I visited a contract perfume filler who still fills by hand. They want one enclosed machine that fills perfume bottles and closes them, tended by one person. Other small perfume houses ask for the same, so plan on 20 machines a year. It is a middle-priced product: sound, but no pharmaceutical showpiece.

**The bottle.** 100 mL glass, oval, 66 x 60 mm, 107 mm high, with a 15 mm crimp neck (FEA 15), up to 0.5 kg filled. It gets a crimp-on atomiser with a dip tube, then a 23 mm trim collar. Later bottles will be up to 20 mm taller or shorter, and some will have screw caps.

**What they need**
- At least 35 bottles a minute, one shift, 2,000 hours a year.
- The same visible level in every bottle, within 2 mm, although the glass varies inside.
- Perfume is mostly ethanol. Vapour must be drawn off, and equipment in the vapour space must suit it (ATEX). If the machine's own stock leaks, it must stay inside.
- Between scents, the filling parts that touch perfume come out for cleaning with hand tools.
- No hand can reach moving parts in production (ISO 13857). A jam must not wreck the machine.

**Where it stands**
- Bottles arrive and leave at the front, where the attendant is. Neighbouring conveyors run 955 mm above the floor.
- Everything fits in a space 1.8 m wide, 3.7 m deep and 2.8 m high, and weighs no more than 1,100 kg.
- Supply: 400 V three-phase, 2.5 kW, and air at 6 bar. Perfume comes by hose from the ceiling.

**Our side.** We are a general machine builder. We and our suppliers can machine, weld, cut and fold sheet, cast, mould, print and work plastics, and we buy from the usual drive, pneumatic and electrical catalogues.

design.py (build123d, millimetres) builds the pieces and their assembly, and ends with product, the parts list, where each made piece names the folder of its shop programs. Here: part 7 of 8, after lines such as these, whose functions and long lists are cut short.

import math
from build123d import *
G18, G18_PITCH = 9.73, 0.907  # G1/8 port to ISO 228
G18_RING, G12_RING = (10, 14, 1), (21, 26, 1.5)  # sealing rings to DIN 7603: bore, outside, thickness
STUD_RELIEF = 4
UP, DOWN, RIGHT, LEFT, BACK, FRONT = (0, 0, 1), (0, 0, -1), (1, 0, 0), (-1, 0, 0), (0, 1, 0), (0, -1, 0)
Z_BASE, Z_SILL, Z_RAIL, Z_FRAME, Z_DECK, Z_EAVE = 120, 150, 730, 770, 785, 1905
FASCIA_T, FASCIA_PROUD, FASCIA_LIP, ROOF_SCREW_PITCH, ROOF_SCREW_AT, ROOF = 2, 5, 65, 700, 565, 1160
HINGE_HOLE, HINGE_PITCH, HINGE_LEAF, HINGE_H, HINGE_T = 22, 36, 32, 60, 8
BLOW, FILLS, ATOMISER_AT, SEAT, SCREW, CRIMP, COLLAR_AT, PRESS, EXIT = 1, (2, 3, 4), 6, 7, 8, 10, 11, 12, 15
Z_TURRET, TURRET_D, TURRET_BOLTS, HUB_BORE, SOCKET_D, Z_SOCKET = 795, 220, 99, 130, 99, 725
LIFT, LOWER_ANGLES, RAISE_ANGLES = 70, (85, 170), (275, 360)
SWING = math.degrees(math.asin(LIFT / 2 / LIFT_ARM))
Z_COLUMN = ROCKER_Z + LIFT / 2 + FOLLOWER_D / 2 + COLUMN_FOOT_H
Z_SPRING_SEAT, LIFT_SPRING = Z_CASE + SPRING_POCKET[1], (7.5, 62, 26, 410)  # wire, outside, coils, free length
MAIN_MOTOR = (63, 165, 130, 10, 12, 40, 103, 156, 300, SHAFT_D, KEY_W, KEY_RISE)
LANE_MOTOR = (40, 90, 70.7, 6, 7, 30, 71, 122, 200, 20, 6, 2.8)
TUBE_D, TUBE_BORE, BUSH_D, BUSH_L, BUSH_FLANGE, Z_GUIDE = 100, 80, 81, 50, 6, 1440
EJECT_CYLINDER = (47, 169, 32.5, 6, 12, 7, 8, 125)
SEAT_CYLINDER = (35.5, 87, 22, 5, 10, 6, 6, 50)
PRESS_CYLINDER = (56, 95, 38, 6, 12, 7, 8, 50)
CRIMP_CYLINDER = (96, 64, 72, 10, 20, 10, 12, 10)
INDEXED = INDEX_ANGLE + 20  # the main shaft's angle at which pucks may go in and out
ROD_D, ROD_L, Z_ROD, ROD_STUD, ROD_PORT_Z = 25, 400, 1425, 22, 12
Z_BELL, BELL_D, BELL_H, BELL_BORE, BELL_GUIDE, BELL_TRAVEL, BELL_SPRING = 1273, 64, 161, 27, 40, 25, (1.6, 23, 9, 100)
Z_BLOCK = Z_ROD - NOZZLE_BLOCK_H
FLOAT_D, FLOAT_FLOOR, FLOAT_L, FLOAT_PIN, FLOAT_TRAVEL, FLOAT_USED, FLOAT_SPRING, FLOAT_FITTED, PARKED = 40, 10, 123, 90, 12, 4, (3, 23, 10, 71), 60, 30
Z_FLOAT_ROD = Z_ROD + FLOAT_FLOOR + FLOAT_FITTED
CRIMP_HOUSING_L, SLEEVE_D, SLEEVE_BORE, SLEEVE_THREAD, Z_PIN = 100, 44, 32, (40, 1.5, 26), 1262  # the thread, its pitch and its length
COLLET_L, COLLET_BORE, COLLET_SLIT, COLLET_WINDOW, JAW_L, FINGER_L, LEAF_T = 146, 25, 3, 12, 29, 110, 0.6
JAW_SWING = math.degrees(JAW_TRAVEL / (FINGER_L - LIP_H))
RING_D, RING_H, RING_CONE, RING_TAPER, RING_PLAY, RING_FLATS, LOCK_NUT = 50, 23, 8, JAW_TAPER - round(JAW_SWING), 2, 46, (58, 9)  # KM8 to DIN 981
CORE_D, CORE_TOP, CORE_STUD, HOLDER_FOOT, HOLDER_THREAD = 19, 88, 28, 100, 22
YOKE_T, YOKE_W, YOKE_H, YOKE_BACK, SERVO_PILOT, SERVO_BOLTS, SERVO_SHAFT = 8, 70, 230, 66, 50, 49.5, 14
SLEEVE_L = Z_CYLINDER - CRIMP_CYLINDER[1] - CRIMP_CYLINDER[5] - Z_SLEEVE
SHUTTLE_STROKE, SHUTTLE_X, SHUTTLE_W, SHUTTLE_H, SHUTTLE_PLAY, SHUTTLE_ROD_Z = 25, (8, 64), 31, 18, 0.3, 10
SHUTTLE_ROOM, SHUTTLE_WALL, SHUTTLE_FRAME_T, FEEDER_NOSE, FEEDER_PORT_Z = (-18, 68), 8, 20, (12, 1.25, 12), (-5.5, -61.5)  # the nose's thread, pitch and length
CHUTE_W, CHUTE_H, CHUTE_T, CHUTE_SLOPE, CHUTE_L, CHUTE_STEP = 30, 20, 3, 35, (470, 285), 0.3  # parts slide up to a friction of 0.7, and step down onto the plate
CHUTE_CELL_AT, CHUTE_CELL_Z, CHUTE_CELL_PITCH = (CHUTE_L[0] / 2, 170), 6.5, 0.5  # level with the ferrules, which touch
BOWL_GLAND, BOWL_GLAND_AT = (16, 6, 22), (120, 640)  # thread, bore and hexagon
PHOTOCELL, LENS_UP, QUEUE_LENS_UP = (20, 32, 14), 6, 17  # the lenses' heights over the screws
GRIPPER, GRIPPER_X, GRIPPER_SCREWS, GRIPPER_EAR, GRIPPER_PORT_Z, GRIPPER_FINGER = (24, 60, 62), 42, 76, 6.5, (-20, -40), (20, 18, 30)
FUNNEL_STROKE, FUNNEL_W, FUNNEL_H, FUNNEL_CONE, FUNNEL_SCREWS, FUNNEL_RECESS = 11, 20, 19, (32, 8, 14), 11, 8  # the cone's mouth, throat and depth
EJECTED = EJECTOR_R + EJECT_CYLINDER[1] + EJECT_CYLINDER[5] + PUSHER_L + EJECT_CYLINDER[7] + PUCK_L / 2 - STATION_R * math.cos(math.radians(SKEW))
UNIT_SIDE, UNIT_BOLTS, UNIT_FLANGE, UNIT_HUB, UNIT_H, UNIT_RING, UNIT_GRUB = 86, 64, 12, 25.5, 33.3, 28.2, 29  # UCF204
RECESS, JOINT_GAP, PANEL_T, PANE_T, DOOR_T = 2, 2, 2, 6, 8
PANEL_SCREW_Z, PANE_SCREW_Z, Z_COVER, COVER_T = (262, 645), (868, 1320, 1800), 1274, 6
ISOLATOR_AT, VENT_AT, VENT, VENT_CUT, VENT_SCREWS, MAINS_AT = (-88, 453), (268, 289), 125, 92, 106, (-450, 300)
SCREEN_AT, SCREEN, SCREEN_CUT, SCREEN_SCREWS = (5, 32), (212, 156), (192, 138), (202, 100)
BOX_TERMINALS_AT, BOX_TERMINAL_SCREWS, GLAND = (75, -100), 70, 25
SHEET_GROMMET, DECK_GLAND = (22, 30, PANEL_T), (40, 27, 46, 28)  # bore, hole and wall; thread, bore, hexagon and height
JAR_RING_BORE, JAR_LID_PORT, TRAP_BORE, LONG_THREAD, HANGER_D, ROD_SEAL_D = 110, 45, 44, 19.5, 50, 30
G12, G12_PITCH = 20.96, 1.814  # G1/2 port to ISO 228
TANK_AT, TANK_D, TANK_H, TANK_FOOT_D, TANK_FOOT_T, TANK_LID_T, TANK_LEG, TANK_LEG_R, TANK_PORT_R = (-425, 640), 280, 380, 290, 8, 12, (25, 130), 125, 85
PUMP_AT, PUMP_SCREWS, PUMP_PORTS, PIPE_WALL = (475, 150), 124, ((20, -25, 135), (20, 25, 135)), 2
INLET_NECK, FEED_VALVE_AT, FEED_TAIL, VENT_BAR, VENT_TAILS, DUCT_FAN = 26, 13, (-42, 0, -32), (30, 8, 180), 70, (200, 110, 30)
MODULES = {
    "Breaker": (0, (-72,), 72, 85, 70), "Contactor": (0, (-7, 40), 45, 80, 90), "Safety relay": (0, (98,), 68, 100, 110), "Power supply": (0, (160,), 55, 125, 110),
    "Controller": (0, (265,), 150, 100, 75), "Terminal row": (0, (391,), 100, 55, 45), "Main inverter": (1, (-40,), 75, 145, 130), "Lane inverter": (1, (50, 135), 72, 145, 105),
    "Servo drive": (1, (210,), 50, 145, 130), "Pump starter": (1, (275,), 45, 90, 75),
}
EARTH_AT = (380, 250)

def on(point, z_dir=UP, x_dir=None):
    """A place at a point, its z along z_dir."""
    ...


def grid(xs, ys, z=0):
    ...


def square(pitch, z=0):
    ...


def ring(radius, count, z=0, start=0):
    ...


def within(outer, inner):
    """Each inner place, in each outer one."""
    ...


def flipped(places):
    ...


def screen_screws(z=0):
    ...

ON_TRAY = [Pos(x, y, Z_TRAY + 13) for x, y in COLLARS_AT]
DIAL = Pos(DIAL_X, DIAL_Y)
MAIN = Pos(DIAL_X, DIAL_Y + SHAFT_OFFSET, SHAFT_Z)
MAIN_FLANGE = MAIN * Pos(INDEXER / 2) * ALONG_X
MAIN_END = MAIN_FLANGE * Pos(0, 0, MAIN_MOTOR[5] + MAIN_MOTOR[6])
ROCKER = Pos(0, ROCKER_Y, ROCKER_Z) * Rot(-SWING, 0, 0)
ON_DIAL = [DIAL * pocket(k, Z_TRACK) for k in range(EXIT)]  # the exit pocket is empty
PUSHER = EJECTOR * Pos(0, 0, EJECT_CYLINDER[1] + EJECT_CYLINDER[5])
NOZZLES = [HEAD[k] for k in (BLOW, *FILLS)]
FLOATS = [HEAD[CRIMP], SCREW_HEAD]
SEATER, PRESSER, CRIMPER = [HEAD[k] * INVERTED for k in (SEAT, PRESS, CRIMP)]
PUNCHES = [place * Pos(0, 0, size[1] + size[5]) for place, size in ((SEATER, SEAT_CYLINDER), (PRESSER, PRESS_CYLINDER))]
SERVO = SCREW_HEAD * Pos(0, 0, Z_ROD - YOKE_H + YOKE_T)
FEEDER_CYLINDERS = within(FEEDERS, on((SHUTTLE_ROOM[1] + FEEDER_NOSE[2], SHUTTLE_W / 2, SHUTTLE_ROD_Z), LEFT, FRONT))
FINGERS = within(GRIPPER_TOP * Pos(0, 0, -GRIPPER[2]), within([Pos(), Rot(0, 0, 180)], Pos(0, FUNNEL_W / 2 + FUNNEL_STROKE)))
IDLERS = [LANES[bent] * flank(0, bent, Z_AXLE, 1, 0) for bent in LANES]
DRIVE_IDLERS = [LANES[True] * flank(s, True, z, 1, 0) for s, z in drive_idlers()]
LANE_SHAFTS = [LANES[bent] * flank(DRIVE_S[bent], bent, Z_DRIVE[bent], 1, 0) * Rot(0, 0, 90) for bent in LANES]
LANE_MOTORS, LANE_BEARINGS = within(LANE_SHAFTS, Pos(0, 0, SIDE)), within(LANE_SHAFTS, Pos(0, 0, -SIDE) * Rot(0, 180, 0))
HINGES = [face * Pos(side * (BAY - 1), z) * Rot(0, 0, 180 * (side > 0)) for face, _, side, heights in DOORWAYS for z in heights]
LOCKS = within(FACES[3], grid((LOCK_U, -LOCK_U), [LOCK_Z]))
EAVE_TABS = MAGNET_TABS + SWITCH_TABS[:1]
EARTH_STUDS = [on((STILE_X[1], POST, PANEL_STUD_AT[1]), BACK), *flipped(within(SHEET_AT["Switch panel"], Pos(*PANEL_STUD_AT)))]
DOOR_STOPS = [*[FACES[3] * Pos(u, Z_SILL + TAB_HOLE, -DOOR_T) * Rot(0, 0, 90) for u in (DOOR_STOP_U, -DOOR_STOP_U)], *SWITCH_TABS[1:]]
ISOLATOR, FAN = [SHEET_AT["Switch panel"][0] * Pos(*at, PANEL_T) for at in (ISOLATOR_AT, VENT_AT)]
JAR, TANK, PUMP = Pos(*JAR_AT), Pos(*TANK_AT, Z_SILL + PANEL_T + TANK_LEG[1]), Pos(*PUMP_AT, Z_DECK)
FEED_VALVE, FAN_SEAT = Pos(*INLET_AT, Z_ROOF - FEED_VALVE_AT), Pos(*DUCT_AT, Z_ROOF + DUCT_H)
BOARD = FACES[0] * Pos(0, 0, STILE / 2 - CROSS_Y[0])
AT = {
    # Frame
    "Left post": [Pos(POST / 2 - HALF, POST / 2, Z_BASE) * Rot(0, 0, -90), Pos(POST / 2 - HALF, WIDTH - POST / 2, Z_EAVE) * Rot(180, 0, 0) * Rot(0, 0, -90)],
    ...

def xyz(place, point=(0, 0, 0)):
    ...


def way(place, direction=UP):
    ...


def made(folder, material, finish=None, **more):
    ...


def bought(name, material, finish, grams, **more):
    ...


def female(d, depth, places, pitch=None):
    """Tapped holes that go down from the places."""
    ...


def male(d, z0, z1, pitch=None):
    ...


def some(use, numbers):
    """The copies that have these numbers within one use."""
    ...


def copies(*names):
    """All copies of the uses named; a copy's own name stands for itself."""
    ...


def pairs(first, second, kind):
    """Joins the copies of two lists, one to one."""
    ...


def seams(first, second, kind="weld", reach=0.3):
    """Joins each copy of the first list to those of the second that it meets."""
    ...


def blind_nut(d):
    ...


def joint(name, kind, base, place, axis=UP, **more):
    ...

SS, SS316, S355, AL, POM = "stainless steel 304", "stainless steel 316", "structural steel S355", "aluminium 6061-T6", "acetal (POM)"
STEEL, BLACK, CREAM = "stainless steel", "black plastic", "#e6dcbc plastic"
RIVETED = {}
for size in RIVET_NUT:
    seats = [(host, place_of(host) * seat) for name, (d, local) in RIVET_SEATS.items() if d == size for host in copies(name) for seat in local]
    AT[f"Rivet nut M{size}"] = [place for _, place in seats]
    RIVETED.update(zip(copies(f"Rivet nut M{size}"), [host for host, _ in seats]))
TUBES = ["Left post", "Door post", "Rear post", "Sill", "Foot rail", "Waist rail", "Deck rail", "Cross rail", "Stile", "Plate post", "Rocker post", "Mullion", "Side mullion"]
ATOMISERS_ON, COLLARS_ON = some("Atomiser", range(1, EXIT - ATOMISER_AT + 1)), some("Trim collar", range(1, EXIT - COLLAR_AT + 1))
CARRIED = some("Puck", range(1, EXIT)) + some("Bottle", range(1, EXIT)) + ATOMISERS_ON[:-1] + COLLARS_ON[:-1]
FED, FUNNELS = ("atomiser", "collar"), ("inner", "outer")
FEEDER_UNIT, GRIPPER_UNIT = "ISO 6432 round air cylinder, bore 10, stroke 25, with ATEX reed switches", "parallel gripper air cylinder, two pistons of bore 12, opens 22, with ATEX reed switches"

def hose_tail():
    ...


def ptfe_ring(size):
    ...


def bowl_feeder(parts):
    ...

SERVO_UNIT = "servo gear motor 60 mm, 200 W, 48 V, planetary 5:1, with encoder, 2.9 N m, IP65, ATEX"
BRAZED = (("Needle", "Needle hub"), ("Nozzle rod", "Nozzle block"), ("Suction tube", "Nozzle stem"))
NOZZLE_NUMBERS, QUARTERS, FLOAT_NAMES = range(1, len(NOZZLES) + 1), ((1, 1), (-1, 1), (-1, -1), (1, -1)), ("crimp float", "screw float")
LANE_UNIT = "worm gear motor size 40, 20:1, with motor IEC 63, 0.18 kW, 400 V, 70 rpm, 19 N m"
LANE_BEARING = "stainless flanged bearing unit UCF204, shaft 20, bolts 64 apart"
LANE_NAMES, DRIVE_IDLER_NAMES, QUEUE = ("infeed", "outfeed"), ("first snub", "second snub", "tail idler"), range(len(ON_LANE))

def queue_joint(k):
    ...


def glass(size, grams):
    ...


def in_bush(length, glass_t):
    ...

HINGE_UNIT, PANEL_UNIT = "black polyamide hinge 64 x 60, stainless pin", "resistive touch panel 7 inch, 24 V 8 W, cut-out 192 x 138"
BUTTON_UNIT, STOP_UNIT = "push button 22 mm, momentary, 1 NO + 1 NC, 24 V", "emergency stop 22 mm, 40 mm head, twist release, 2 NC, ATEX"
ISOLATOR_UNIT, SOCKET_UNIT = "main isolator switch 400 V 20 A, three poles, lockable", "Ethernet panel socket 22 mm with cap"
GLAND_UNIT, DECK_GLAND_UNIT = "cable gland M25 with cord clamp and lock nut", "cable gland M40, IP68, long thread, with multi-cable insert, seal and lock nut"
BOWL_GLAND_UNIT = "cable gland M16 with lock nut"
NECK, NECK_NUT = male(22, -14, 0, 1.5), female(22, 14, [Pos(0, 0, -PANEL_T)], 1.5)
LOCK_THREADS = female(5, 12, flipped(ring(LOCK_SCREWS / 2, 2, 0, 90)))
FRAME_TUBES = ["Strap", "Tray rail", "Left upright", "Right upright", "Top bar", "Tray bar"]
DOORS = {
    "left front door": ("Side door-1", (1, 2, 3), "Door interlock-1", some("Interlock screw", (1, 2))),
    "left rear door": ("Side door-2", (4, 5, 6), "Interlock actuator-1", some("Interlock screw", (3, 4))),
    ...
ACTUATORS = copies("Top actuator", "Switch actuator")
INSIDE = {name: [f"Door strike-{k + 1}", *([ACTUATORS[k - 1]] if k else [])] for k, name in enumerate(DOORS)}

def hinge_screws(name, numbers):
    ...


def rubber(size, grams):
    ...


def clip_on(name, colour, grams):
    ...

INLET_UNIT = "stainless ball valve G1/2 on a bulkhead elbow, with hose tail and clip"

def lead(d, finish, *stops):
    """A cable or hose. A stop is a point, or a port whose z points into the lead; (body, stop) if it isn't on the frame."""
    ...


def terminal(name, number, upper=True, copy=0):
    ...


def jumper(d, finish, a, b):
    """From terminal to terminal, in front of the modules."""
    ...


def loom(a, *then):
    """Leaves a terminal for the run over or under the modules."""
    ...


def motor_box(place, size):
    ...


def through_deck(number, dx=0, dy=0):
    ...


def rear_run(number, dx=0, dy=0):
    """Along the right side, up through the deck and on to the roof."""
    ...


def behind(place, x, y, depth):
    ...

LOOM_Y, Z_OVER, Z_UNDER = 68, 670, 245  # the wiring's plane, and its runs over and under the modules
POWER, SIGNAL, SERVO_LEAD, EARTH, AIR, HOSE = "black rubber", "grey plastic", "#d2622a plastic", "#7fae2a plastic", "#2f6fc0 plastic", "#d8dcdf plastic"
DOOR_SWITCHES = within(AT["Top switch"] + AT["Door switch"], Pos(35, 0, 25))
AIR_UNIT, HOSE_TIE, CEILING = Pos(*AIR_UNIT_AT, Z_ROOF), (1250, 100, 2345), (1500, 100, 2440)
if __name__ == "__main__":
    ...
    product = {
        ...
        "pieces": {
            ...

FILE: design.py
            "Crimp sleeve": made("crimp_sleeve", "stainless steel 420", STEEL, threads=male(12, -18, -4) + male(SLEEVE_THREAD[0], SLEEVE_L - SLEEVE_THREAD[2] + STUD_RELIEF, SLEEVE_L, SLEEVE_THREAD[1])),
            "Closing ring": made("closing_ring", "phosphor bronze", threads=female(SLEEVE_THREAD[0], RING_H - RING_CONE - 3, [Pos(0, 0, RING_H)], SLEEVE_THREAD[1])),
            "Ring nut": bought("stainless slotted lock nut KM8, M40 x 1.5", SS, STEEL, 85, threads=female(SLEEVE_THREAD[0], LOCK_NUT[1], [Pos(0, 0, LOCK_NUT[1])], SLEEVE_THREAD[1])),
            "Collet": made("collet", "stainless steel 420", STEEL),
            "Crimp core": made("crimp_core", "brass C360", "brass", threads=male(12, -CORE_STUD, -STUD_RELIEF)),
            "Core holder": made("core_holder", SS, threads=female(12, HOLDER_THREAD, [on((0, 0, HOLDER_FOOT), DOWN)])),
            "Core nut": {"bought": "ISO4035 M12", "finish": "stainless steel"},
            "Cross pin": {"bought": "ISO2338 8x60", "finish": "stainless steel"},
            "Spindle yoke": made("spindle_yoke", SS),
            "Yoke nut": {"bought": "ISO4032 M12", "finish": "stainless steel"},
            "Spindle motor": bought(SERVO_UNIT, "aluminium", "black paint", 1900, threads=female(5, 12, flipped(square(SERVO_BOLTS)))),
            "Spindle shaft": bought(SERVO_UNIT, "steel C45", "steel", 110),
            "Chuck": made("chuck", SS),
            "Chuck liner": bought("conical rubber insert for capping chucks, 26 x 10", "rubber NBR", "black rubber", 4),
            "Chuck set screw": {"bought": "ISO4026 M6x10", "finish": "stainless steel"},
            "Air fitting": bought("push-in fitting G1/8 for 6 mm tube, with throttle", "brass", "chrome", 12, threads=male(G18, -6.3, 0)),
            "Small air fitting": bought("push-in fitting M5 for 4 mm tube, with throttle", "brass", "chrome", 4, threads=male(5, -4, 0)),
            "Atomiser post": made("atomiser_post", AL, "aluminium"),
            "Atomiser plate": made("atomiser_plate", SS),
            "Atomiser chute": made("atomiser_chute", SS),
            "Atomiser shuttle": made("atomiser_shuttle", POM, CREAM),
            "Collar post": made("collar_post", AL, "aluminium"),
            "Collar plate": made("collar_plate", SS),
            "Collar chute": made("collar_chute", SS),
            "Collar shuttle": made("collar_shuttle", POM, CREAM),
            "Shuttle frame": made("shuttle_frame", SS),
            "Feeder cylinder": bought(FEEDER_UNIT, "aluminium", "aluminium", 34, threads=male(FEEDER_NOSE[0], 0, FEEDER_NOSE[2], FEEDER_NOSE[1]) + female(5, 4.5, [on((0, 7, z), BACK) for z in FEEDER_PORT_Z])),
            "Feeder rod": bought(FEEDER_UNIT, SS, STEEL, 10, threads=male(4, 16, 28)),
            "Gripper": bought(GRIPPER_UNIT, "aluminium", "aluminium", 210, threads=female(5, 5, [on((GRIPPER[0] / 2, 0, GRIPPER[2] + z), RIGHT) for z in GRIPPER_PORT_Z])),
            "Gripper finger": bought(GRIPPER_UNIT, "aluminium", "aluminium", 35, threads=female(4, 11, flipped(ring(FUNNEL_SCREWS / 2, 2, -GRIPPER_FINGER[2])))),
            "Cap screw M5x12": {"bought": "ISO4762 M5x12", "finish": "stainless steel"},
            "Inner funnel": made("inner_funnel", "PETG", "white plastic"),
            "Outer funnel": made("outer_funnel", "PETG", "white plastic"),
            "Funnel screw": {"bought": "ISO4762 M4x20", "finish": "stainless steel"},
            "Cell lug": made("cell_lug", SS),
            "Collar photocell": bought("laser distance photocell, 20 to 80 mm within 0.5, 24 V PNP, ATEX", "ABS", "#d2622a plastic", 14, threads=female(5, 12, [Rot(180, 0, 0)])),
            "Chute photocell": bought("diffuse photocell M5 x 0.5 with lock nut, 20 mm, 24 V PNP, ATEX", SS, STEEL, 4, threads=male(5, -CHUTE_T, 0, CHUTE_CELL_PITCH)),
            "Chute bridge": made("chute_bridge", SS),
            "Atomiser shutter": made("atomiser_shutter", SS),
            "Collar shutter": made("collar_shutter", SS),
            "Bowl strap": made("bowl_strap", SS),
            "Strap washer": {"bought": "ISO7089 M6", "finish": "stainless steel"},
            "Bowl arm": made("bowl_arm", SS),
            "Bowl shelf": made("bowl_shelf", SS),
            "Atomiser bowl": bowl_feeder("atomisers with dip tubes"),
            "Collar bowl": bowl_feeder("collars"),
            "Bowl screw": {"bought": "ISO7380 M6x12", "finish": "stainless steel"},
            "Infeed left side": made("infeed_left_side", SS),
            "Infeed right side": made("infeed_right_side", SS),
            "Outfeed left side": made("outfeed_left_side", SS),
            "Outfeed right side": made("outfeed_right_side", SS),
            "Bent bed": made("bent_bed", "HDPE", "#d9d6c8 plastic"),
            "Long bed": made("long_bed", "HDPE", "#d9d6c8 plastic"),
            "Straight bed": made("straight_bed", "HDPE", "#d9d6c8 plastic"),
            "Button screw M5x20": {"bought": "ISO7380 M5x20", "finish": "stainless steel"},
            "Return pad": made("return_pad", SS),
            "Pad screw": {"bought": "ISO7380 M5x12", "finish": "stainless steel"},
            "Return guide": made("return_guide", "HDPE", "#d9d6c8 plastic"),
            "Infeed chain": bought("side-flexing modular chain 82.5 wide, pitch 12.7, with hold-down tabs, closed, 4.1 m", POM, "#b9bab2 plastic", 3200),
            "Outfeed chain": bought("side-flexing modular chain 82.5 wide, pitch 12.7, with hold-down tabs, closed, 3.4 m", POM, "#b9bab2 plastic", 2600),
            "Idler axle": made("idler_axle", SS),
            "Idler": made("idler", POM, CREAM),
            "Dead plate": made("dead_plate", SS),
            "Guide pin": made("guide_pin", SS),
            "Axle screw": {"bought": "ISO7380 M6x16", "finish": "stainless steel"},
            "Drive guard": made("drive_guard", SS),
            "Button screw M5x16": {"bought": "ISO7380 M5x16", "finish": "stainless steel"},
            "Infeed cover": made("infeed_cover", SS),
            "Outfeed cover": made("outfeed_cover", SS),
            "End stop": made("end_stop", POM, BLACK),
            "End stop screw": {"bought": "ISO7380 M5x45", "finish": "stainless steel"},
            "Lane shaft": made("lane_shaft", SS),
            "Lane key": bought("parallel key DIN6885 A 6 x 6 x 28, steel C45", "steel C45", "steel", 7),
            "Sprocket": bought("modular chain sprocket, 12 teeth, pitch 12.7, bore 20 with keyway", "PA6", BLACK, 80, threads=female(6, 10, [on((0, -20, 29), FRONT)])),
            "Sprocket set screw": {"bought": "ISO4026 M6x10", "finish": "stainless steel"},
            "Lane bearing": bought(LANE_BEARING, SS, STEEL, 560),
            "Lane ring": bought(LANE_BEARING, "stainless steel 420", "bright steel", 72, threads=female(6, 4.1, [on((0, -UNIT_RING / 2, UNIT_GRUB), FRONT)])),
            "Ring set screw": {"bought": "ISO4026 M6x6", "finish": "stainless steel"},
            "Lane gear motor": bought(LANE_UNIT, "aluminium", "#5b7fa6 paint", 6500),
            "Lane gear output": bought(LANE_UNIT, "steel C45", "steel", 800),
            "Lane motor bolt": {"bought": "ISO4017 M6x16", "finish": "stainless steel"},
            "Lane motor nut": {"bought": "ISO4032 M6", "finish": "stainless steel"},
            "Lane bearing bolt": {"bought": "ISO4017 M10x20", "finish": "stainless steel"},
            "Lane bearing nut": {"bought": "ISO4035 M10", "finish": "stainless steel"},
            "Jack lug": made("jack_lug", SS),
            "Jack screw": {"bought": "ISO4762 M5x45", "finish": "stainless steel"},
            "Jack nut": {"bought": "ISO4032 M5", "finish": "stainless steel"},
            "Lane foot": made("lane_foot", SS),
            "Lane foot screw": {"bought": "ISO7380 M8x20", "finish": "stainless steel"},
            "Lane post": made("lane_post", SS),
            "Lane leg": made("lane_leg", AL, "aluminium"),
            "Leg foot": bought("stainless levelling foot M16, base 80, 800 kg", SS, STEEL, 420, threads=male(16, 0, 100)),
            "Leg nut": {"bought": "ISO4035 M16", "finish": "stainless steel"},
            "Leg screw": {"bought": "ISO7380 M10x25", "finish": "stainless steel"},
            "Rail strip": made("rail_strip", SS),
            "Splice plate": made("splice_plate", SS),
            "Slot block": made("slot_block", SS),
            "Button screw M5x35": {"bought": "ISO7380 M5x35", "finish": "stainless steel"},
            "Rail clip": made("rail_clip", SS),
            "Rail bracket": made("rail_bracket", POM, BLACK),
            "Guide rail": made("guide_rail", SS),
            "Guide clip": made("guide_clip", SS),
            "Button screw M5x30": {"bought": "ISO7380 M5x30", "finish": "stainless steel"},
            "Queue photocell": bought("photocell with background suppression, set to 90 mm, sees clear glass, 24 V PNP, ATEX", "ABS", "#d2622a plastic", 12, threads=female(5, 12, [Rot(180, 0, 0)])),
            "Parts tray": made("parts_tray", SS),
            "Parts cup": bought("plastic cup 76 x 62", "PP", BLACK, 20, prop=True),
            "Tab": made("tab", SS),
            "Floor pan": made("floor_pan", SS),
            "Base sheet": made("base_sheet", SS),
            "Bay wall": made("bay_wall", SS),
            "Drip lip": made("drip_lip", SS),
            "Bay panel": made("bay_panel", SS),
            "Switch panel": made("switch_panel", SS),
            "Corner panel": made("corner_panel", SS),
            "Side panel": made("side_panel", SS),
            "Rear panel": made("rear_panel", SS),
            "Panel screw": {"bought": "ISO7380 M5x8", "finish": "stainless steel"},
            "Left pane": glass("241 x 1131 x 6", 4090),
            "Middle pane": glass("508 x 621 x 6", 4730),
            "Collar pane": glass("531 x 1131 x 6 with a window 70 x 200", 8790),
            "Atomiser pane": glass("531 x 1131 x 6 with a window 70 x 305", 8680),
            "Pane screw": in_bush(12, PANE_T),
            "Side door": glass("546 x 1751 x 8", 19100),
            "Front door": glass("279 x 1131 x 8", 6310),
            "Service door": glass("531 x 1131 x 8", 12000),
            "Hinge post leaf": bought(HINGE_UNIT, "PA6-GF30", BLACK, 22),
            "Hinge door leaf": bought(HINGE_UNIT, "PA6-GF30", BLACK, 18, threads=female(5, HINGE_T, grid([HINGE_HOLE], (-HINGE_PITCH / 2, HINGE_PITCH / 2), HINGE_T))),
            "Hinge door screw": in_bush(16, DOOR_T),
            "Door interlock": bought("non-contact safety switch 24 V, two channels, potted, ATEX, with a holding magnet of 50 N", "PA6", BLACK, 190, threads=LOCK_THREADS),
            "Interlock actuator": bought("coded magnet actuator for a safety switch", "PA6", "#e8501e plastic", 190, threads=LOCK_THREADS),
            "Interlock screw": in_bush(20, DOOR_T),
            "Door strike": made("door_strike", "stainless steel 430", STEEL),
            "Strike screw": in_bush(16, DOOR_T),
            "Door magnet": bought("ferrite pot magnet 25 x 7 with stud M5, 40 N", "mild steel S235", "zinc steel", 20, threads=male(5, -8, 0)),
            "Door knob": bought("knob 32 with brass insert M5", "PA6", BLACK, 14, threads=female(5, 9, [Rot(180, 0, 0)])),
            "Knob screw": in_bush(16, DOOR_T),
            "Switch actuator": bought("self-adhesive coded actuator for a door safety switch", "PA6", "#e8501e plastic", 6),
            "Top actuator": bought("self-adhesive coded actuator for a door safety switch, grey", "PA6", "grey plastic", 6),
            "Door switch": bought("non-contact door safety switch 24 V, two channels, potted, ATEX", "PA6", "#e8501e plastic", 90),
            "Top switch": bought("non-contact door safety switch 24 V, two channels, potted, ATEX, grey", "PA6", "grey plastic", 90),
            "Isolator plate": bought(ISOLATOR_UNIT, "PA6", "#e3b71c plastic", 45, threads=NECK),
            "Isolator knob": bought(ISOLATOR_UNIT, "PA6", "#8e1a1a plastic", 45),
            "Isolator contacts": bought(ISOLATOR_UNIT, "PA6", "grey plastic", 150, threads=NECK_NUT),
            "Mains gland": bought(GLAND_UNIT, "PA6", "grey plastic", 22, threads=male(GLAND, -10, 0, 1.5)),
            "Gland nut": bought(GLAND_UNIT, "PA6", "grey plastic", 4, threads=female(GLAND, 7, [Pos(0, 0, -PANEL_T)], 1.5)),
            "Bowl gland": bought(BOWL_GLAND_UNIT, "PA6", "grey plastic", 8, threads=male(BOWL_GLAND[0], -10, 0, 1.5)),
            "Bowl gland nut": bought(BOWL_GLAND_UNIT, "PA6", "grey plastic", 2, threads=female(BOWL_GLAND[0], 7, [Pos(0, 0, -PANEL_T)], 1.5)),
            "Filter fan": bought("filter fan 125 x 125, 24 V 4 W", "ABS", "#c9c7bd plastic", 260, threads=female(4, 9, flipped(square(VENT_SCREWS)))),
            "Button screw M4x10": {"bought": "ISO7380 M4x10", "finish": "stainless steel"},
            "Weld stud": bought("stainless weld stud M6 x 16, ISO 13918 PT", SS, STEEL, 3, threads=male(6, 2, 16)),
            "Stud nut": {"bought": "ISO4032 M6", "finish": "stainless steel"},
            "Strap": made("strap", SS),
            "Strap screw": {"bought": "ISO7380 M6x30", "finish": "stainless steel"},
            "Tray rail": made("tray_rail", SS),
            "Left upright": made("left_upright", SS),
            "Right upright": made("right_upright", SS),
            "Top bar": made("top_bar", SS),
            "Bar sleeve": made("bar_sleeve", SS),
            "Tray bar": made("tray_bar", SS),
            "Drip tray": made("drip_tray", SS),
            "Cover tab": made("tab", SS),
            "Tunnel cover": made("tunnel_cover", "acrylic", "clear"),
            "Cover screw": in_bush(12, COVER_T),
            "Control box": made("control_box", SS),
            "Box flange": made("box_flange", SS),
            "Box gasket": made("box_gasket", "foam", "black rubber"),
            "Lid spacer": made("lid_spacer", SS),
            "Box lid": made("box_lid", SS),
            "Lid edge screw": {"bought": "ISO7380 M3x6", "finish": "stainless steel"},
            "Lid edge nut": {"bought": "ISO4032 M3", "finish": "stainless steel"},
            "Box bar": made("box_bar", SS),
            "Box terminals": bought("terminal strip, 18 ways, 24 V, with plug", "PA6", "grey plastic", 70, threads=female(4, 10, flipped(ring(BOX_TERMINAL_SCREWS / 2, 2)))),
            "Touch panel": bought(PANEL_UNIT, "PC-ABS", "#b9b6ae plastic", 900, threads=female(3, 6, flipped(within(Pos(*SCREEN_AT).inverse(), screen_screws())))),
            "Touch screen": bought(PANEL_UNIT, "PET", "#46607f plastic", 50),
            "Touch panel screw": {"bought": "ISO4762 M3x6", "finish": "stainless steel"},
            "Legend plate": made("legend_plate", "aluminium 5052-H32", "aluminium"),
            "Button bezel": bought(BUTTON_UNIT, "zinc", "chrome", 45, threads=NECK),
            "Red button": bought(BUTTON_UNIT, "PC", "#d8403c plastic", 3),
            "Green button": bought(BUTTON_UNIT, "PC", "#13908a plastic", 3),
            "Amber button": bought(BUTTON_UNIT, "PC", "#d9a13a plastic", 3),
            "Button contacts": bought(BUTTON_UNIT, "PA6", "grey plastic", 40, threads=NECK_NUT),
            "Stop disc": made("stop_disc", "aluminium 5052-H32", "#e3b71c paint"),
            "Stop collar": bought(STOP_UNIT, "zinc", "chrome", 70, threads=NECK),
            "Stop mushroom": bought(STOP_UNIT, "PA6", "#d8403c plastic", 20),
            "Stop contacts": bought(STOP_UNIT, "PA6", "grey plastic", 40, threads=NECK_NUT),
            "Service socket": bought(SOCKET_UNIT, "PA6", BLACK, 22, threads=NECK),
            "Socket back": bought(SOCKET_UNIT, "PA6", BLACK, 20, threads=NECK_NUT),
            "Rating plate": made("rating_plate", "aluminium 5052-H32", "aluminium"),
            "Jar base": made("jar_base", POM, CREAM),
            "Jar trap": made("jar_trap", POM, CREAM),
            "Trap gasket": made("trap_gasket", "silicone", "white rubber"),
            "Jar ring": made("jar_ring", POM, "#b9b9ac plastic"),
            "Jar lid": made("jar_lid", POM, "#b9b9ac plastic"),
            "Lower glass": bought("borosilicate tube 148 x 5, 105 long", "glass", "clear", 525),
            "Upper glass": bought("borosilicate tube 148 x 5, 155 long", "glass", "clear", 775),
            "Jar seal": made("jar_seal", "silicone", "white rubber"),
            "Rod seal": made("rod_seal", "silicone", "white rubber"),
            "Jar rod": {"bought": "ROD M10x355", "finish": "stainless steel"},
            "Jar hanger": made("jar_hanger", AL, "aluminium"),
            "Jar tail": bought("stainless hose tail G1/8 x 8, long thread", SS316, STEEL, 17, threads=male(G18, -LONG_THREAD - G18_RING[2], 0)),
            "Drain tail": bought("stainless hose tail G1/2 x 16 with non-return valve, long thread", SS316, STEEL, 80, threads=male(G12, 1 - LONG_THREAD, 0, G12_PITCH)),
            "Drain ring": ptfe_ring(G12_RING),
            "Overflow trap": bought("vacuum overflow trap with ball float, G1/8 with captive seal, hose tail 8", SS316, STEEL, 140, threads=male(G18, -LONG_THREAD, 0)),
            "Level probe": bought("level switch G1/8 with captive seal, 24 V PNP, ATEX", SS316, STEEL, 45, threads=male(G18, -LONG_THREAD, 0)),
            "Tank foot": made("tank_foot", SS316, STEEL),
            "Tank leg": made("tank_leg", SS316, STEEL),
            "Drain valve": bought("stainless ball valve G1/2 with hose tail, hand lever", SS316, STEEL, 210, threads=male(G12, -TANK_FOOT_T, 0, G12_PITCH)),
            "Tank shell": made("tank_shell", SS316, STEEL),
            "Tank lid": made("tank_lid", SS316, STEEL),
            "Lid gasket": made("lid_gasket", "foam", "black rubber"),
            "Dip tube": made("dip_tube", SS316, STEEL),
            "Lid pin": made("lid_pin", SS316, STEEL),
            "Tank tail": bought("stainless hose tail G1/8 x 8, bore 6, with non-return valve and captive seal", SS316, STEEL, 16, threads=male(G18, -6.3, 0)),
            "Return pump": bought("self-priming diaphragm liquid pump 24 V 12 W, 1 L/min from -0.7 bar, G1/2, PTFE, ATEX", SS316, STEEL, 650, threads=male(G12, -13.6, 0, G12_PITCH)),
            "Float valve": bought("stainless vertical float valve G1/2 with hose tail", SS316, STEEL, 480, threads=male(G12, -TANK_LID_T, 0, G12_PITCH)),
            "Vacuum pump": bought("diaphragm vacuum pump 230 V 120 W, 60 L/min, with regulator at -0.5 bar, ATEX", "aluminium", "#66726a paint", 4200, threads=female(G18, 9, [Pos(*port) for port in PUMP_PORTS])),
            "Pump tail": hose_tail(),
            "Vent tail": hose_tail(),
            "Roof": made("roof", SS),
            "Vapour duct": made("vapour_duct", SS),
            "Vapour spigot": made("vapour_spigot", SS),
            "Vent bar": made("vent_bar", SS),
            "Duct fan": bought("duct fan 160 with clamp collar and flow switch, 230 V 60 W, 300 m3/h, ATEX", "PP", "grey plastic", 2400),
            "Hose riser": made("hose_riser", SS),
            "Inlet valve": bought(INLET_UNIT, SS316, STEEL, 620, threads=male(G12, -INLET_NECK, 0, G12_PITCH)),
            "Inlet nut": bought(INLET_UNIT, SS316, STEEL, 25, threads=female(G12, 7, [Pos(0, 0, -FASCIA_T)], G12_PITCH)),
            "Feed valve": bought("solenoid valve G1/2 with hose tail 16, normally shut, 24 V 8 W, PTFE seat, ATEX", SS316, STEEL, 480, threads=female(G12, 15, [Pos()], G12_PITCH)),
            "Air unit": bought("filter regulator G1/2 with 24 V dump valve and pressure switch, 6 bar", "aluminium", "#4a5058 plastic", 750),
            "Roof grommet": rubber("22 x 30 x 2", 4),
            "Box grommet": rubber("22 x 30 x 1.5", 4),
            "Deck gland": bought(DECK_GLAND_UNIT, "PA6", "grey plastic", 55, threads=male(DECK_GLAND[0], -24, 0, 1.5)),
            "Deck gland nut": bought(DECK_GLAND_UNIT, "PA6", "grey plastic", 9, threads=female(DECK_GLAND[0], 7, [Pos(0, 0, Z_FRAME - Z_DECK)], 1.5)),
            "Stand post": made("stand_post", AL, "aluminium"),
            "Stand bar": made("stand_bar", AL, "aluminium"),
            "Stand bar screw": {"bought": "ISO7380 M6x20", "finish": "stainless steel"},
            "Mounting plate": made("mounting_plate", "galvanised steel DX51D", "zinc steel"),
            "Mounting plate screw": {"bought": "ISO7380 M6x16", "finish": "stainless steel"},
            "Earth stud": {"bought": "ISO4017 M6x20", "finish": "stainless steel"},
            "Earth nut": {"bought": "ISO4032 M6", "finish": "stainless steel"},
            "Top hat rail": bought("DIN rail 35 x 7.5, 570 long", "mild steel S235", "zinc steel", 210),
            "Breaker": clip_on("circuit breaker 400 V, C10, four poles", "#e4e4de", 480),
            "Contactor": clip_on("contactor 400 V 9 A, coil 24 V, with a mirror contact and an auxiliary one", "#3c4046", 350),
            "Safety relay": clip_on("safety relay 24 V, two channels, six contacts, feedback loop, manual reset, start delay 60 s", "#e3b71c", 450),
            "Power supply": clip_on("power supply 230 V to 24 V, 7.5 A, 180 W", "#9aa0a6", 700),
            "Controller": clip_on("PLC 24 V 12 W, 24 inputs, 16 outputs, field bus", "#4a5058", 550),
            "Terminal row": clip_on("terminal blocks, 20 ways, 4 mm2, with earth", "#8a8f94", 180),
            "Main inverter": clip_on("inverter 400 V, 0.75 kW, 2.3 A, safe torque off, brake output", "#3c4046", 1100),
            "Lane inverter": clip_on("inverter 400 V, 0.37 kW, 1.5 A, safe torque off", "#3c4046", 850),
            "Servo drive": clip_on("servo drive 230 V to 48 V, 200 W, 14 A peak, safe torque off", "#3c4046", 800),
            "Pump starter": clip_on("motor starter 230 V, 1 A, coil 24 V", "#e4e4de", 260),
            "Rivet nut M5": blind_nut(5),
            "Rivet nut M6": blind_nut(6),
        },
        "bodies": {
            "frame": [],
            "main shaft": copies("Indexer cam", "Main gear output", "Long key-1", "Lift cam", "Cam washer", "Cam screw", "Short key"),
            "rocker": copies("Rocker shaft", "Cam arm", "Lift arm", "Cam follower", "Follower nut", "Pillow ring", "Pillow set screw"),
            "dial": copies("Indexer turret", "Overload clutch", "Clutch screw", "Dial hub", "Hub screw", "Hub dowel", "Dial", "Pocket segment", "Pocket sleeve", "Pocket screw") + CARRIED,
            "exit puck": [f"Puck-{EXIT}", f"Bottle-{EXIT}", ATOMISERS_ON[-1], COLLARS_ON[-1]],
            "ejector": copies("Ejector rod", "Pusher", "Pusher screw"),
            "head lift": copies("Column", "Column foot", "Column hub", "Column screw", "Head plate", "Head plate screw", "Head clamp", "Clamp foot screw", "Pinch screw", "Stay block", "Stay bush", "Stay block screw",
                                "Valve island-1", "Island screw", "Nozzle rod", "Needle", "Needle hub", "Drip screen", "Nozzle block", "Nozzle stem", "Plug seal", "Plug screw", "Suction tube", "Bell spring",
                                "Nozzle tail", "Port ring", "Suction valve", "Dust filter", "Tool rod", "Float rod", "Float spring", "Float pin", "Rod collar", "Seat adaptor", "Seat adaptor screw", "Seat cylinder",
                                "Press adaptor", "Press adaptor screw", "Press cylinder") + some("Air fitting", (1, 2, 3)) + some("Small air fitting", (1, 2)),
            "crimp float": copies("Float sleeve-1", "Crimp adaptor", "Crimp adaptor screw", "Crimp cylinder", "Crimp screw", "Crimp housing", "Collet", "Crimp core", "Core holder", "Core nut", "Cross pin") + some("Air fitting", (4, 5)),
            "screw float": copies("Float sleeve-2", "Spindle yoke", "Yoke nut", "Spindle motor", "Spindle motor screw"),
            **{f"bell {k}": [f"Bell-{k}", f"Bell nose-{k}", f"Mouth seal-{k}", f"Seal washer-{k}", *[f"Tube seal-{k - 1}"] * (k > 1)] for k in NOZZLE_NUMBERS},
            "atomiser seating": copies("Seat rod", "Seat punch", "Seat punch screw"),
            "collar press": copies("Press rod", "Punch", "Punch screw"),
            **{f"{part} feed": [f"{part.capitalize()} shuttle-1", f"Feeder rod-{k + 1}"] for k, part in enumerate(FED)},
            **{f"{side} funnel": [f"{side.capitalize()} funnel-1", f"Gripper finger-{k + 1}", *some("Funnel screw", (2 * k + 1, 2 * k + 2))] for k, side in enumerate(FUNNELS)},

            "crimp": copies("Crimp rod", "Crimp sleeve", "Closing ring", "Ring nut"),
            "screw spindle": copies("Spindle shaft", "Chuck", "Chuck liner", "Chuck set screw"),
            **{name: [f"{piece}-{k + 1}" for piece in ("Lane shaft", "Sprocket", "Sprocket set screw", "Lane ring", "Ring set screw", "Lane gear output")] + some("Lane key", (2 * k + 1, 2 * k + 2)) for k, name in enumerate(LANE_NAMES)},
            **{f"{name} idler": [f"Idler-{k + 1}"] for k, name in enumerate(LANE_NAMES)},
            **{name: some("Drive idler", [k + 1]) for k, name in enumerate(DRIVE_IDLER_NAMES)},
            **{f"puck {k + 1}": [f"Puck-{EXIT + k + 1}", f"Bottle-{EXIT + k + 1}"] for k in QUEUE},
            **{name: [pane, *some("Hinge door leaf", numbers), *hinge_screws("Hinge door screw", numbers), fitting, *screws, *INSIDE[name], *hinge_screws("Strike screw", [k + 1])]
               for k, (name, (pane, numbers, fitting, screws)) in enumerate(DOORS.items())},
        },
        "joins": [
            *seams(TUBES, TUBES), *seams(["Foot boss"], ["Foot rail"]), *seams(["Post sleeve"], ["Rocker post"]), *seams(["Fascia"], ["Left post", "Door post", "Rear post", "Mullion", "Side mullion", "Fascia", "Roof beam"]),  # TIG
            *[[nut, host, "crimp"] for nut, host in RIVETED.items()],
            ["Tube flange-1", "Centre tube-1", "weld"], *[[c, "Centre tube-1", "press"] for c in copies("Column bush")], *[pair for name in ("Column liner", "Column wiper") for pair in pairs([name], ["Column bush"], "press")],
            *[[c, "Rocker shaft-1", "weld"] for c in copies("Cam arm", "Lift arm")], *[[c, "Deck-1", "press"] for c in copies("Indexer dowel", "Diamond pin", "Table dowel")], *[[c, "Deck-1", "weld"] for c in copies("Long rim", "Side rim", "Drip lip")],
            *[[c, "Centre tube-1", "clamp"] for c in copies("Ejector clamp")],
            *pairs(["Hub dowel"], ["Indexer turret", "Overload clutch", "Dial hub"], "press"),
            *[[c, "Dial-1", "rests"] for c in some("Puck", range(1, EXIT))], *pairs(["Bottle"], ["Puck"], "rests"),
            *pairs(ATOMISERS_ON, some("Bottle", range(ATOMISER_AT + 1, EXIT + 1)), "rests"), *pairs(COLLARS_ON, ATOMISERS_ON[COLLAR_AT - ATOMISER_AT:], "rests"),
            *pairs(["Shuttle frame"], ["Atomiser plate", "Collar plate"], "weld"), ["Cell lug-1", "Collar plate-1", "weld"], *pairs(["Feeder clamp"], ["Atomiser post", "Collar post"], "clamp"),
            *[pair for name in ("Shuttle frame", "Chute bridge") for pair in pairs(["Atomiser chute", "Collar chute"], some(name, (1, 1, 2)), "weld")],
            *pairs(["Atomiser shutter", "Collar shutter"], ["Bowl strap"], "weld"), *pairs(["Bowl arm"], ["Bowl strap"], "weld"), *pairs(["Bowl shelf"], ["Bowl arm"], "weld"),
            *[pair for inner, outer in BRAZED for pair in pairs([inner], [outer], "braze")],
            *pairs(["Head clamp"], ["Nozzle rod", "Tool rod-1", "Float rod-2", "Float rod-1", "Tool rod-2"], "clamp"), *pairs(["Rod collar"], ["Nozzle rod", "Tool rod", "Float rod"], "clamp"),
            *pairs(["Float pin"], ["Float rod"], "press"), *pairs(["Drip screen"], copies("Needle")[1:], "braze"),
            ["Stay bush-1", "Stay block-1", "press"], ["Cross pin-1", "Crimp housing-1", "press"], ["Chuck liner-1", "Chuck-1", "glue"],
            *pairs(["Lane post"], ["Lane foot"], "weld"), *pairs(["Jack lug"], ["Outfeed left side", "Outfeed right side"], "weld"), *seams(["Guide pin"], ["Dead plate"]), *[[c, "Parts tray-1", "rests"] for c in copies("Parts cup") + copies("Trim collar")[-len(ON_TRAY):]],
            *seams(["Tab"], TUBES), *pairs(copies("Tab")[-len(EAVE_TABS + DOOR_STOPS):-len(DOOR_STOPS)], some("Fascia", (4, 4, 1, 2, 3, 4)), "weld"), *pairs(["Weld stud"], ["Stile-2", "Switch panel"], "weld"),
            *seams(["Floor pan", "Base sheet"], ["Sill", "Foot rail"]), *seams(["Bay wall"], ["Sill", "Foot rail", "Stile", "Deck rail", "Base sheet", "Floor pan"]),
            *seams(FRAME_TUBES, FRAME_TUBES), *seams(["Cover tab"], ["Top bar", "Strap"]), *seams(["Drip tray"], ["Tray rail", "Tray bar"]),
            *seams(["Bar sleeve"], ["Top bar"]), *[[c, "Control box-1", "weld"] for c in copies("Box flange", "Box bar")], *pairs(ACTUATORS, ["Side door-2", "Front door", "Service door"], "glue"),
            ["Rating plate-1", "Control box-1", "glue"], ["Box gasket-1", "Box flange-1", "glue"], ["Touch screen-1", "Touch panel-1", "glue"],
            ["Tank shell-1", "Tank foot-1", "weld"], ["Lid gasket-1", "Tank lid-1", "glue"], ["Lid gasket-1", "Tank shell-1", "rests"], *[[c, "Tank lid-1", "weld"] for c in copies("Dip tube", "Lid pin")],
            *[[c, "Tank foot-1", "weld"] for c in copies("Tank leg")], *[[c, "Floor pan-1", "rests"] for c in copies("Tank leg")],
            *[[c, "Roof-1", "weld"] for c in copies("Vapour duct", "Hose riser", "Vent bar")], ["Duct fan-1", "Vapour duct-1", "clamp"], *pairs(["Vapour spigot"], ["Bay wall", "Roof", "Vapour duct"], "weld"),
            *[[c, f"Top hat rail-{MODULES[name][0] + 1}", "clamp"] for name in MODULES for c in copies(name)],
        ],
        "joints": [
            joint("main shaft", "hinge", "frame", MAIN, RIGHT),
            joint("dial", "hinge", "frame", DIAL * Pos(0, 0, Z_TURRET), DOWN),
            joint("rocker", "hinge", "frame", ROCKER, RIGHT, range=[-0.1, round(2 * SWING + 0.1, 1)]),
            joint("head lift", "slide", "frame", DIAL * Pos(0, 0, Z_GUIDE), DOWN, range=[-0.2, LIFT + 0.2]),
            joint("ejector", "slide", "frame", PUSHER, range=[0, EJECT_CYLINDER[7]]),
            joint("exit puck", "slide", "dial", ON_DIAL[-1], FRONT, range=[0, round(EJECTED, 1)], after={"main shaft": INDEXED}, lifts_off=True),
            *[joint(f"bell {k}", "slide", "head lift", NOZZLES[k - 1] * Pos(0, 0, Z_BELL), range=[0, BELL_TRAVEL]) for k in NOZZLE_NUMBERS],
            joint("atomiser seating", "slide", "head lift", PUNCHES[0], range=[0, SEAT_CYLINDER[7]]),
            joint("collar press", "slide", "head lift", PUNCHES[1], range=[0, PRESS_CYLINDER[7]]),
            *[joint(name, "slide", "head lift", place * Pos(0, 0, Z_ROD + FLOAT_PIN), range=[0, FLOAT_TRAVEL]) for name, place in zip(FLOAT_NAMES, FLOATS)],
            joint("crimp", "slide", "crimp float", CRIMPER * Pos(0, 0, CRIMP_CYLINDER[1]), range=[0, CRIMP_CYLINDER[7]]),
            joint("screw spindle", "hinge", "screw float", SERVO, DOWN),
            *[joint(f"{part} feed", "slide", "frame", place, range=[0, SHUTTLE_STROKE]) for part, place in zip(FED, FEEDER_CYLINDERS)],
            *[joint(f"{side} funnel", "slide", "frame", place, FRONT, range=[0, FUNNEL_STROKE], after={"main shaft": INDEXED}) for side, place in zip(FUNNELS, FINGERS)],
            *[joint(name + part, "hinge", "frame", place, turn) for part, places in (("", LANE_SHAFTS), (" idler", IDLERS)) for name, place, turn in zip(LANE_NAMES, places, (DOWN, UP))],
            *[joint(name, "hinge", "frame", place, DOWN) for name, place in zip(DRIVE_IDLER_NAMES, DRIVE_IDLERS)],
            *[queue_joint(k) for k in QUEUE],
            *[joint(name, "hinge", "frame", HINGES[door[1][0] - 1] * Pos(0, 0, HINGE_T), FRONT, range=[0, 180], holds_by="hand") for name, door in DOORS.items()],
        ],
        "limbs": [
            *[{"name": f"fingers {k + 1}", "of": "Collet-1", "box": [[min(0, 21 * x), min(0, 21 * y), -1], [max(0, 21 * x), max(0, 21 * y), FINGER_L]],
               "at": xyz(AT["Collet"][0], (9 * x, 9 * y, FINGER_L)), "axis": way(AT["Collet"][0], Vector(-y, x).normalized()), "range": [0, round(JAW_SWING, 2)]} for k, (x, y) in enumerate(QUARTERS)],
        ],
        "stops": [
            *[{"joint": f"bell {k}", "at": at, "between": [f"Bell-{k}", f"{piece}-{k}"]} for k in NOZZLE_NUMBERS for at, piece in ((0, "Nozzle stem"), (BELL_TRAVEL, "Nozzle block"))],
            *[{"joint": name, "at": at, "between": [f"Float sleeve-{k + 1}", f"Float pin-{k + 1}"]} for k, name in enumerate(FLOAT_NAMES) for at in (0, FLOAT_TRAVEL)],
            *[{"joint": name, "at": 0, "between": [door[0], tab]} for (name, door), tab in zip(DOORS.items(), copies("Tab")[-len(DOOR_STOPS):])],
            *[{"joint": name, "at": 180, "between": [f"Hinge door leaf-{door[1][0]}", f"Hinge post leaf-{door[1][0]}"]} for name, door in DOORS.items()],
        ],
        "couples": [
            *[{"follows": f"{name} idler", "drive": name, "ratio": 1, "between": [f"Idler-{k + 1}", f"Sprocket-{k + 1}"], "belt": f"{name.capitalize()} chain-1"} for k, name in enumerate(LANE_NAMES)],
            *[{"follows": name, "drive": "infeed", "between": [copies("Drive idler")[k], "Sprocket-1"], "belt": "Infeed chain-1", "crossed": "snub" in name} for k, name in enumerate(DRIVE_IDLER_NAMES)],
        ],
        "followers": [
            {"joint": "dial", "between": ["Indexer turret-1", "Indexer cam-1"], "pushed": True},
            {"joint": "rocker", "between": ["Cam follower-1", "Lift cam-1"], "toward": 1},
            {"joint": "head lift", "between": ["Column foot-1", "Cam follower-2"], "toward": 1},
            *[{"joint": f"bell {k}", "between": [f"Mouth seal-{k}", f"Bottle-{k}"], "toward": -1} for k in NOZZLE_NUMBERS],
            {"joint": "crimp float", "between": ["Crimp core-1", ATOMISERS_ON[CRIMP - 1 - ATOMISER_AT]], "toward": -1},
            *[{"joint": f"fingers {k + 1}", "between": [f"fingers {k + 1}", "Closing ring-1"], "toward": -1} for k in range(len(QUARTERS))],
        ],
        "springs": [
            {"copy": "Lift spring-1", "from": ["head lift", xyz(DIAL, (0, 0, Z_COLUMN))], "to": ["frame", xyz(DIAL, (0, 0, Z_SPRING_SEAT))]},
            *[{"copy": f"Bell spring-{k}", "from": ["head lift", xyz(NOZZLES[k - 1], (0, 0, Z_BLOCK))], "to": [f"bell {k}", xyz(NOZZLES[k - 1], (0, 0, Z_BELL))]} for k in NOZZLE_NUMBERS],
            *[{"copy": f"Float spring-{k + 1}", "from": ["head lift", xyz(FLOATS[k], (0, 0, Z_FLOAT_ROD))], "to": [name, xyz(FLOATS[k], (0, 0, Z_ROD + FLOAT_FLOOR))]} for k, name in enumerate(FLOAT_NAMES)],
        ],
        "drives": [
            {"joint": "main shaft", "by": ["Main gear motor-1", "Main gear output-1"], "rated": 125, "peak": 250, "speed": 240, "brake": True},
            {"joint": "ejector", "by": ["Ejector cylinder-1", "Ejector rod-1"], "rated": 240, "peak": 480, "speed": 300},
            {"joint": "atomiser seating", "by": ["Seat cylinder-1", "Seat rod-1"], "rated": 100, "peak": 188, "speed": 200},
            {"joint": "collar press", "by": ["Press cylinder-1", "Press rod-1"], "rated": 450, "peak": 750, "speed": 150},
            {"joint": "crimp", "by": ["Crimp cylinder-1", "Crimp rod-1"], "rated": 2700, "peak": 3000, "speed": 100},
            {"joint": "screw spindle", "by": ["Spindle motor-1", "Spindle shaft-1"], "rated": 2.9, "peak": 8, "speed": 3600},
            *[{"joint": f"{part} feed", "by": [f"Feeder cylinder-{k + 1}", f"Feeder rod-{k + 1}"], "rated": 30, "peak": 47, "speed": 200} for k, part in enumerate(FED)],
            *[{"joint": f"{side} funnel", "by": ["Gripper-1", f"Gripper finger-{k + 1}"], "rated": 40, "peak": 65, "speed": 150} for k, side in enumerate(FUNNELS)],
            *[{"joint": name, "by": [f"Lane gear motor-{k + 1}", f"Lane gear output-{k + 1}"], "rated": 19, "peak": 35, "speed": 420} for k, name in enumerate(LANE_NAMES)],
        ],
        "tools": [
            {"on": "Puck-2", "at": xyz(ON_DIAL[1]), "payload_kg": 0.5},
        ],
        # Rails: mains 400 V 3 ph, 10 A, 2.5 kW: gland, isolator, breaker, then two contactors in series, each with its coil on a channel of the safety relay.
        #   24 V 7.5 A from the power supply: PLC, safety relay, touch panel, two valve islands, valves, return pump, bowls, sensors, filter fan.  Air 6 bar from the air unit.
        # Main motor 0.75 kW 1.9 A and its brake: main inverter 2.3 A, 7 x 1.5 mm2.  Lane motors 0.18 kW 0.6 A: lane inverters 1.5 A, 4 x 1.5 mm2.
        # Screw spindle 200 W, 14 A peak, and its encoder: servo drive 48 V, hybrid cable.  Vacuum pump 120 W: pump starter, 3 x 1 mm2.
        # Duct fan 60 W: from the breaker, ahead of the contactors, 3 x 1 mm2. Its flow switch has a cable of its own to the safety relay, which closes only after
        #   60 s of extraction and opens when the flow fails. The filter fan keeps the electrics under clean air's pressure.
        # Island on the head plate, on the bus in the black trunk: heads' and ejector's cylinders and their reed switches, suction valves,
        #   Every suction valve vents its bottle by the end of the lift cam's dwell, before the tip rises. The first two fill heads stop short of the tip, and the last sets the level;
        #   it draws again from when its seal has lifted until the heads are up, and so clears its suction tube.
        # Island on the deck, on its own bus cable: feeders' cylinders, gripper and their reed switches, clutch's trip switch, both level probes,
        #   return pump 0.5 A, feed valve 0.35 A. Each of the islands' sockets takes two signals.
        # Bowls 1 A each: terminal row, 4 x 0.75 mm2, started by the PLC.
        # Three emergency stops, the door interlock and four door switches, in series: safety relay. It opens both contactors, whose mirror contacts it watches,
        #   the safe torque off of the three inverters and the servo drive, and the dump valve, cuts the islands' outputs and the bowls, and tells the PLC.
        #   The brake's coil also runs through the second contactor, so it bites at once. The bowls are filled from outside, so no guard opens in production.
        # Earth: gland, isolator, terminal row, then a stud each on the plate, the frame and the switch panel; each motor's cable has its own core.
        "cables": [
            # Supply
            lead(13, POWER, on((450, 1700, 6.5), FRONT), (450, 1480, 40), (450, 1340, 260), (450, 1250, 300), (450, 1190, 300), (490, 1080, 250), (545, 900, 200), (545, 300, 200), (500, 130, 195), (0, 130, 195), (-125, 150, 290), (-120, 135, 410), behind(ISOLATOR, -12.5, -24, 56)),
            lead(10, POWER, behind(ISOLATOR, -12.5, 24, 56), (-110, 110, 495), (-115, 90, 560), (-100, 80, 600), terminal("Breaker", 0)),
            lead(5, EARTH, terminal("Terminal row", 6, False), (400, 120, 480), (390, 130, 300), BOARD * Pos(*EARTH_AT, 20)),
            lead(5, EARTH, behind(ISOLATOR, 12.5, -24, 56), (-100, 85, 390), (-100, 75, 280), (-20, LOOM_Y, Z_UNDER + 20), (330, LOOM_Y + 30, Z_UNDER + 10), (410, 110, 400), terminal("Terminal row", 8, False)),
            lead(5, EARTH, BOARD * Pos(*EARTH_AT, 20), (400, 150, 235), (395, 110, 215), EARTH_STUDS[0] * Pos(0, 0, 16)),
            lead(5, EARTH, EARTH_STUDS[0] * Pos(0, 0, 16), (360, 105, 185), (310, 90, 185), EARTH_STUDS[1] * Pos(0, 0, 16)),
            jumper(8, POWER, terminal("Breaker", 1, False), terminal("Contactor", 0)), jumper(8, POWER, terminal("Contactor", 0, False), terminal("Contactor", 1, True, 1)),
            jumper(8, POWER, terminal("Contactor", 0, False, 1), terminal("Main inverter", 5)), jumper(6, POWER, terminal("Main inverter", 3), terminal("Lane inverter", 1)),
            jumper(6, POWER, terminal("Lane inverter", 2), terminal("Lane inverter", 1, True, 1)), jumper(6, POWER, terminal("Lane inverter", 2, True, 1), terminal("Servo drive", 1)),
            jumper(6, POWER, terminal("Servo drive", 2), terminal("Pump starter", 2)), jumper(6, POWER, terminal("Breaker", 5, False), terminal("Power supply", 0, False)),
            # 24 V and signals on the plate
            jumper(5, SIGNAL, terminal("Power supply", 3), terminal("Controller", 3)), jumper(5, SIGNAL, terminal("Power supply", 1), terminal("Safety relay", 5, False)),
            jumper(5, SIGNAL, terminal("Safety relay", 4, False), terminal("Terminal row", 0, False)), jumper(5, SIGNAL, terminal("Safety relay", 2), terminal("Controller", 0)),
            jumper(6, SIGNAL, terminal("Controller", 10), terminal("Terminal row", 2)), jumper(5, SIGNAL, terminal("Controller", 0, False), terminal("Main inverter", 6)),
            jumper(5, SIGNAL, terminal("Controller", 2, False), terminal("Lane inverter", 6)), jumper(5, SIGNAL, terminal("Controller", 4, False), terminal("Lane inverter", 6, True, 1)),
            jumper(5, SIGNAL, terminal("Controller", 6, False), terminal("Servo drive", 4)), jumper(5, SIGNAL, terminal("Controller", 12, False), terminal("Pump starter", 0)),
            lead(4, SIGNAL, terminal("Terminal row", 3, False), (350, 100, 480), (335, 90, 350), behind(FAN, 44, 30, 42)),
            # Stop circuit: a coil on each channel, the mirror contacts' loop, each drive's safe torque off, and the brake's contact
            *[jumper(5, SIGNAL, terminal("Safety relay", k), terminal("Contactor", 2, True, k)) for k in (0, 1)],
            jumper(4, SIGNAL, terminal("Safety relay", 0, False), terminal("Contactor", 2, False)), jumper(4, SIGNAL, terminal("Contactor", 3), terminal("Contactor", 2, False, 1)),
            jumper(4, SIGNAL, terminal("Contactor", 3, True, 1), terminal("Safety relay", 1, False)),
            *[jumper(4, SIGNAL, terminal("Safety relay", number, False), drive) for number, drive in (
                (2, terminal("Main inverter", 1)), (2, terminal("Lane inverter", 4)), (3, terminal("Lane inverter", 4, True, 1)), (3, terminal("Servo drive", 3)))],
            jumper(5, POWER, terminal("Contactor", 3, False, 1), terminal("Main inverter", 0)),
            # Motors and sensors
            lead(11, POWER, *loom(terminal("Main inverter", 3, False), (60, 90, Z_UNDER - 25), (470, 100, Z_UNDER - 25), (560, 250, 300), (560, 520, 500)), motor_box(MAIN_FLANGE, MAIN_MOTOR)),
            lead(6, SIGNAL, *loom(terminal("Controller", 13), (390, 85, 660), (480, 110, 640), (565, 260, 610), (550, 700, 610)), MAIN_END * Pos(18, 0, 50)),
            lead(9, POWER, *loom(terminal("Lane inverter", 3, False), (300, 75, Z_UNDER), (335, 85, 400), (332, 95, 640)), *through_deck(1, -6), (285, 80, 855), (215, 35, 840), (150, -200, 830), (110, -1000, 825), (95, -1190, 745), motor_box(LANE_MOTORS[0], LANE_MOTOR)),
            lead(9, POWER, *loom(terminal("Lane inverter", 3, False, 1), (310, 85, Z_UNDER + 12), (347, 95, 400), (342, 100, 640)), *through_deck(1, 6), (300, 72, 868), (220, 20, 852), (205, -650, 835), (400, -1200, 830), (450, -1400, 800), motor_box(LANE_MOTORS[1], LANE_MOTOR)),
            lead(4, SERVO_LEAD, *loom(terminal("Controller", 11)), *through_deck(1, 0, -9), (285, 62, 835), (200, 20, 825), (80, -250, 850), (80, -300, 930), AT["Queue photocell"][0] * on((0, (QUEUE_LENS_UP - PHOTOCELL[1]) / 2, 7), FRONT)),
            lead(7, POWER, *loom(terminal("Pump starter", 2, False), (320, 130, 290), (325, 90, 480), (310, 100, 640)), *through_deck(2, 5), (315, 155, 855), PUMP * on((-118, 0, 75), LEFT)),
            lead(7, POWER, *loom(terminal("Breaker", 6), (200, 90, Z_OVER + 15)), *rear_run(4, 4, -9), (510, 1000, 1900), (470, 600, 1990), (443, 464, 2010), (443, 464, 2045), (443, 464, 2080), (400, 480, 2200), (280, 490, 2290), (80, 500, 2400), FAN_SEAT * on((0, DUCT_FAN[0] / 2 + 25, 55), BACK)),
            lead(4, SIGNAL, *loom(terminal("Safety relay", 5), (220, 80, Z_OVER + 25)), *rear_run(4, -5, 3), (498, 1000, 1900), (460, 600, 1985), (436, 463, 2010), (436, 463, 2045), (436, 463, 2080), (390, 478, 2195), (275, 482, 2280), (95, 485, 2395),
                 FAN_SEAT * on((18, DUCT_FAN[0] / 2 + 25, 55), BACK)),  # the fan's flow switch
            lead(5, SIGNAL, *loom(terminal("Terminal row", 5)), *rear_run(4, 10, -2.5), (520, 1000, 1900), (480, 600, 1990), (446, 474, 2020), (446, 474, 2075), (420, 520, 2210), AIR_UNIT * on((38, 0, 145), RIGHT)),
            # Doors, and the stops at the feeders
            lead(5, SIGNAL, *loom(terminal("Safety relay", 3)), *through_deck(0, -10), (30, 85, 840), (-250, 78, 815), (-480, 80, 830), (-560, 90, 950),
                 *[("left front door", stop) for stop in ((-592, 160, 1060), (-592, 480, 1095), (-585, 545, 1095), LOCKS[0] * Rot(180, 0, 0))]),
            lead(5, SIGNAL, *loom(terminal("Safety relay", 4), (230, 130, Z_OVER)), *through_deck(2, -6, -4), (300, 90, 950), (310, 60, 1060), DOOR_SWITCHES[1]),
            lead(5, SIGNAL, *loom(terminal("Terminal row", 1), (300, 140, Z_OVER)), *through_deck(2, -5, 5), (330, 230, 840), (470, 290, 815), (556, 370, 815), (560, 490, 850), (548, 525, 1040), DOOR_SWITCHES[2]),
            lead(5, SIGNAL, *loom(terminal("Terminal row", 3)), *rear_run(4, 9, 5), (440, 1120, 1060), (120, 1140, 1074), DOOR_SWITCHES[3]),
            lead(5, SIGNAL, *loom(terminal("Terminal row", 4)), *rear_run(4, 3, 10), (515, 1090, 1780), (490, 1120, 1860), (400, 1130, 1875), (-400, 1130, 1875), (-490, 1090, 1870), (-520, 900, 1855), DOOR_SWITCHES[0]),
            lead(4, SIGNAL, *loom(terminal("Terminal row", 6)), *rear_run(4, -9.5, 4), (490, 1035, 1480), (505, 1040, 1590), behind(AT["Stop contacts"][1], 7.5, -14, 50)),
            lead(4, SIGNAL, *loom(terminal("Terminal row", 7)), *rear_run(4, -4, 10), (420, 1110, 1100), (-220, 1120, 1120), (-380, 1135, 1350), (-415, 1120, 1580), behind(AT["Stop contacts"][2], -7.5, -14, 50)),
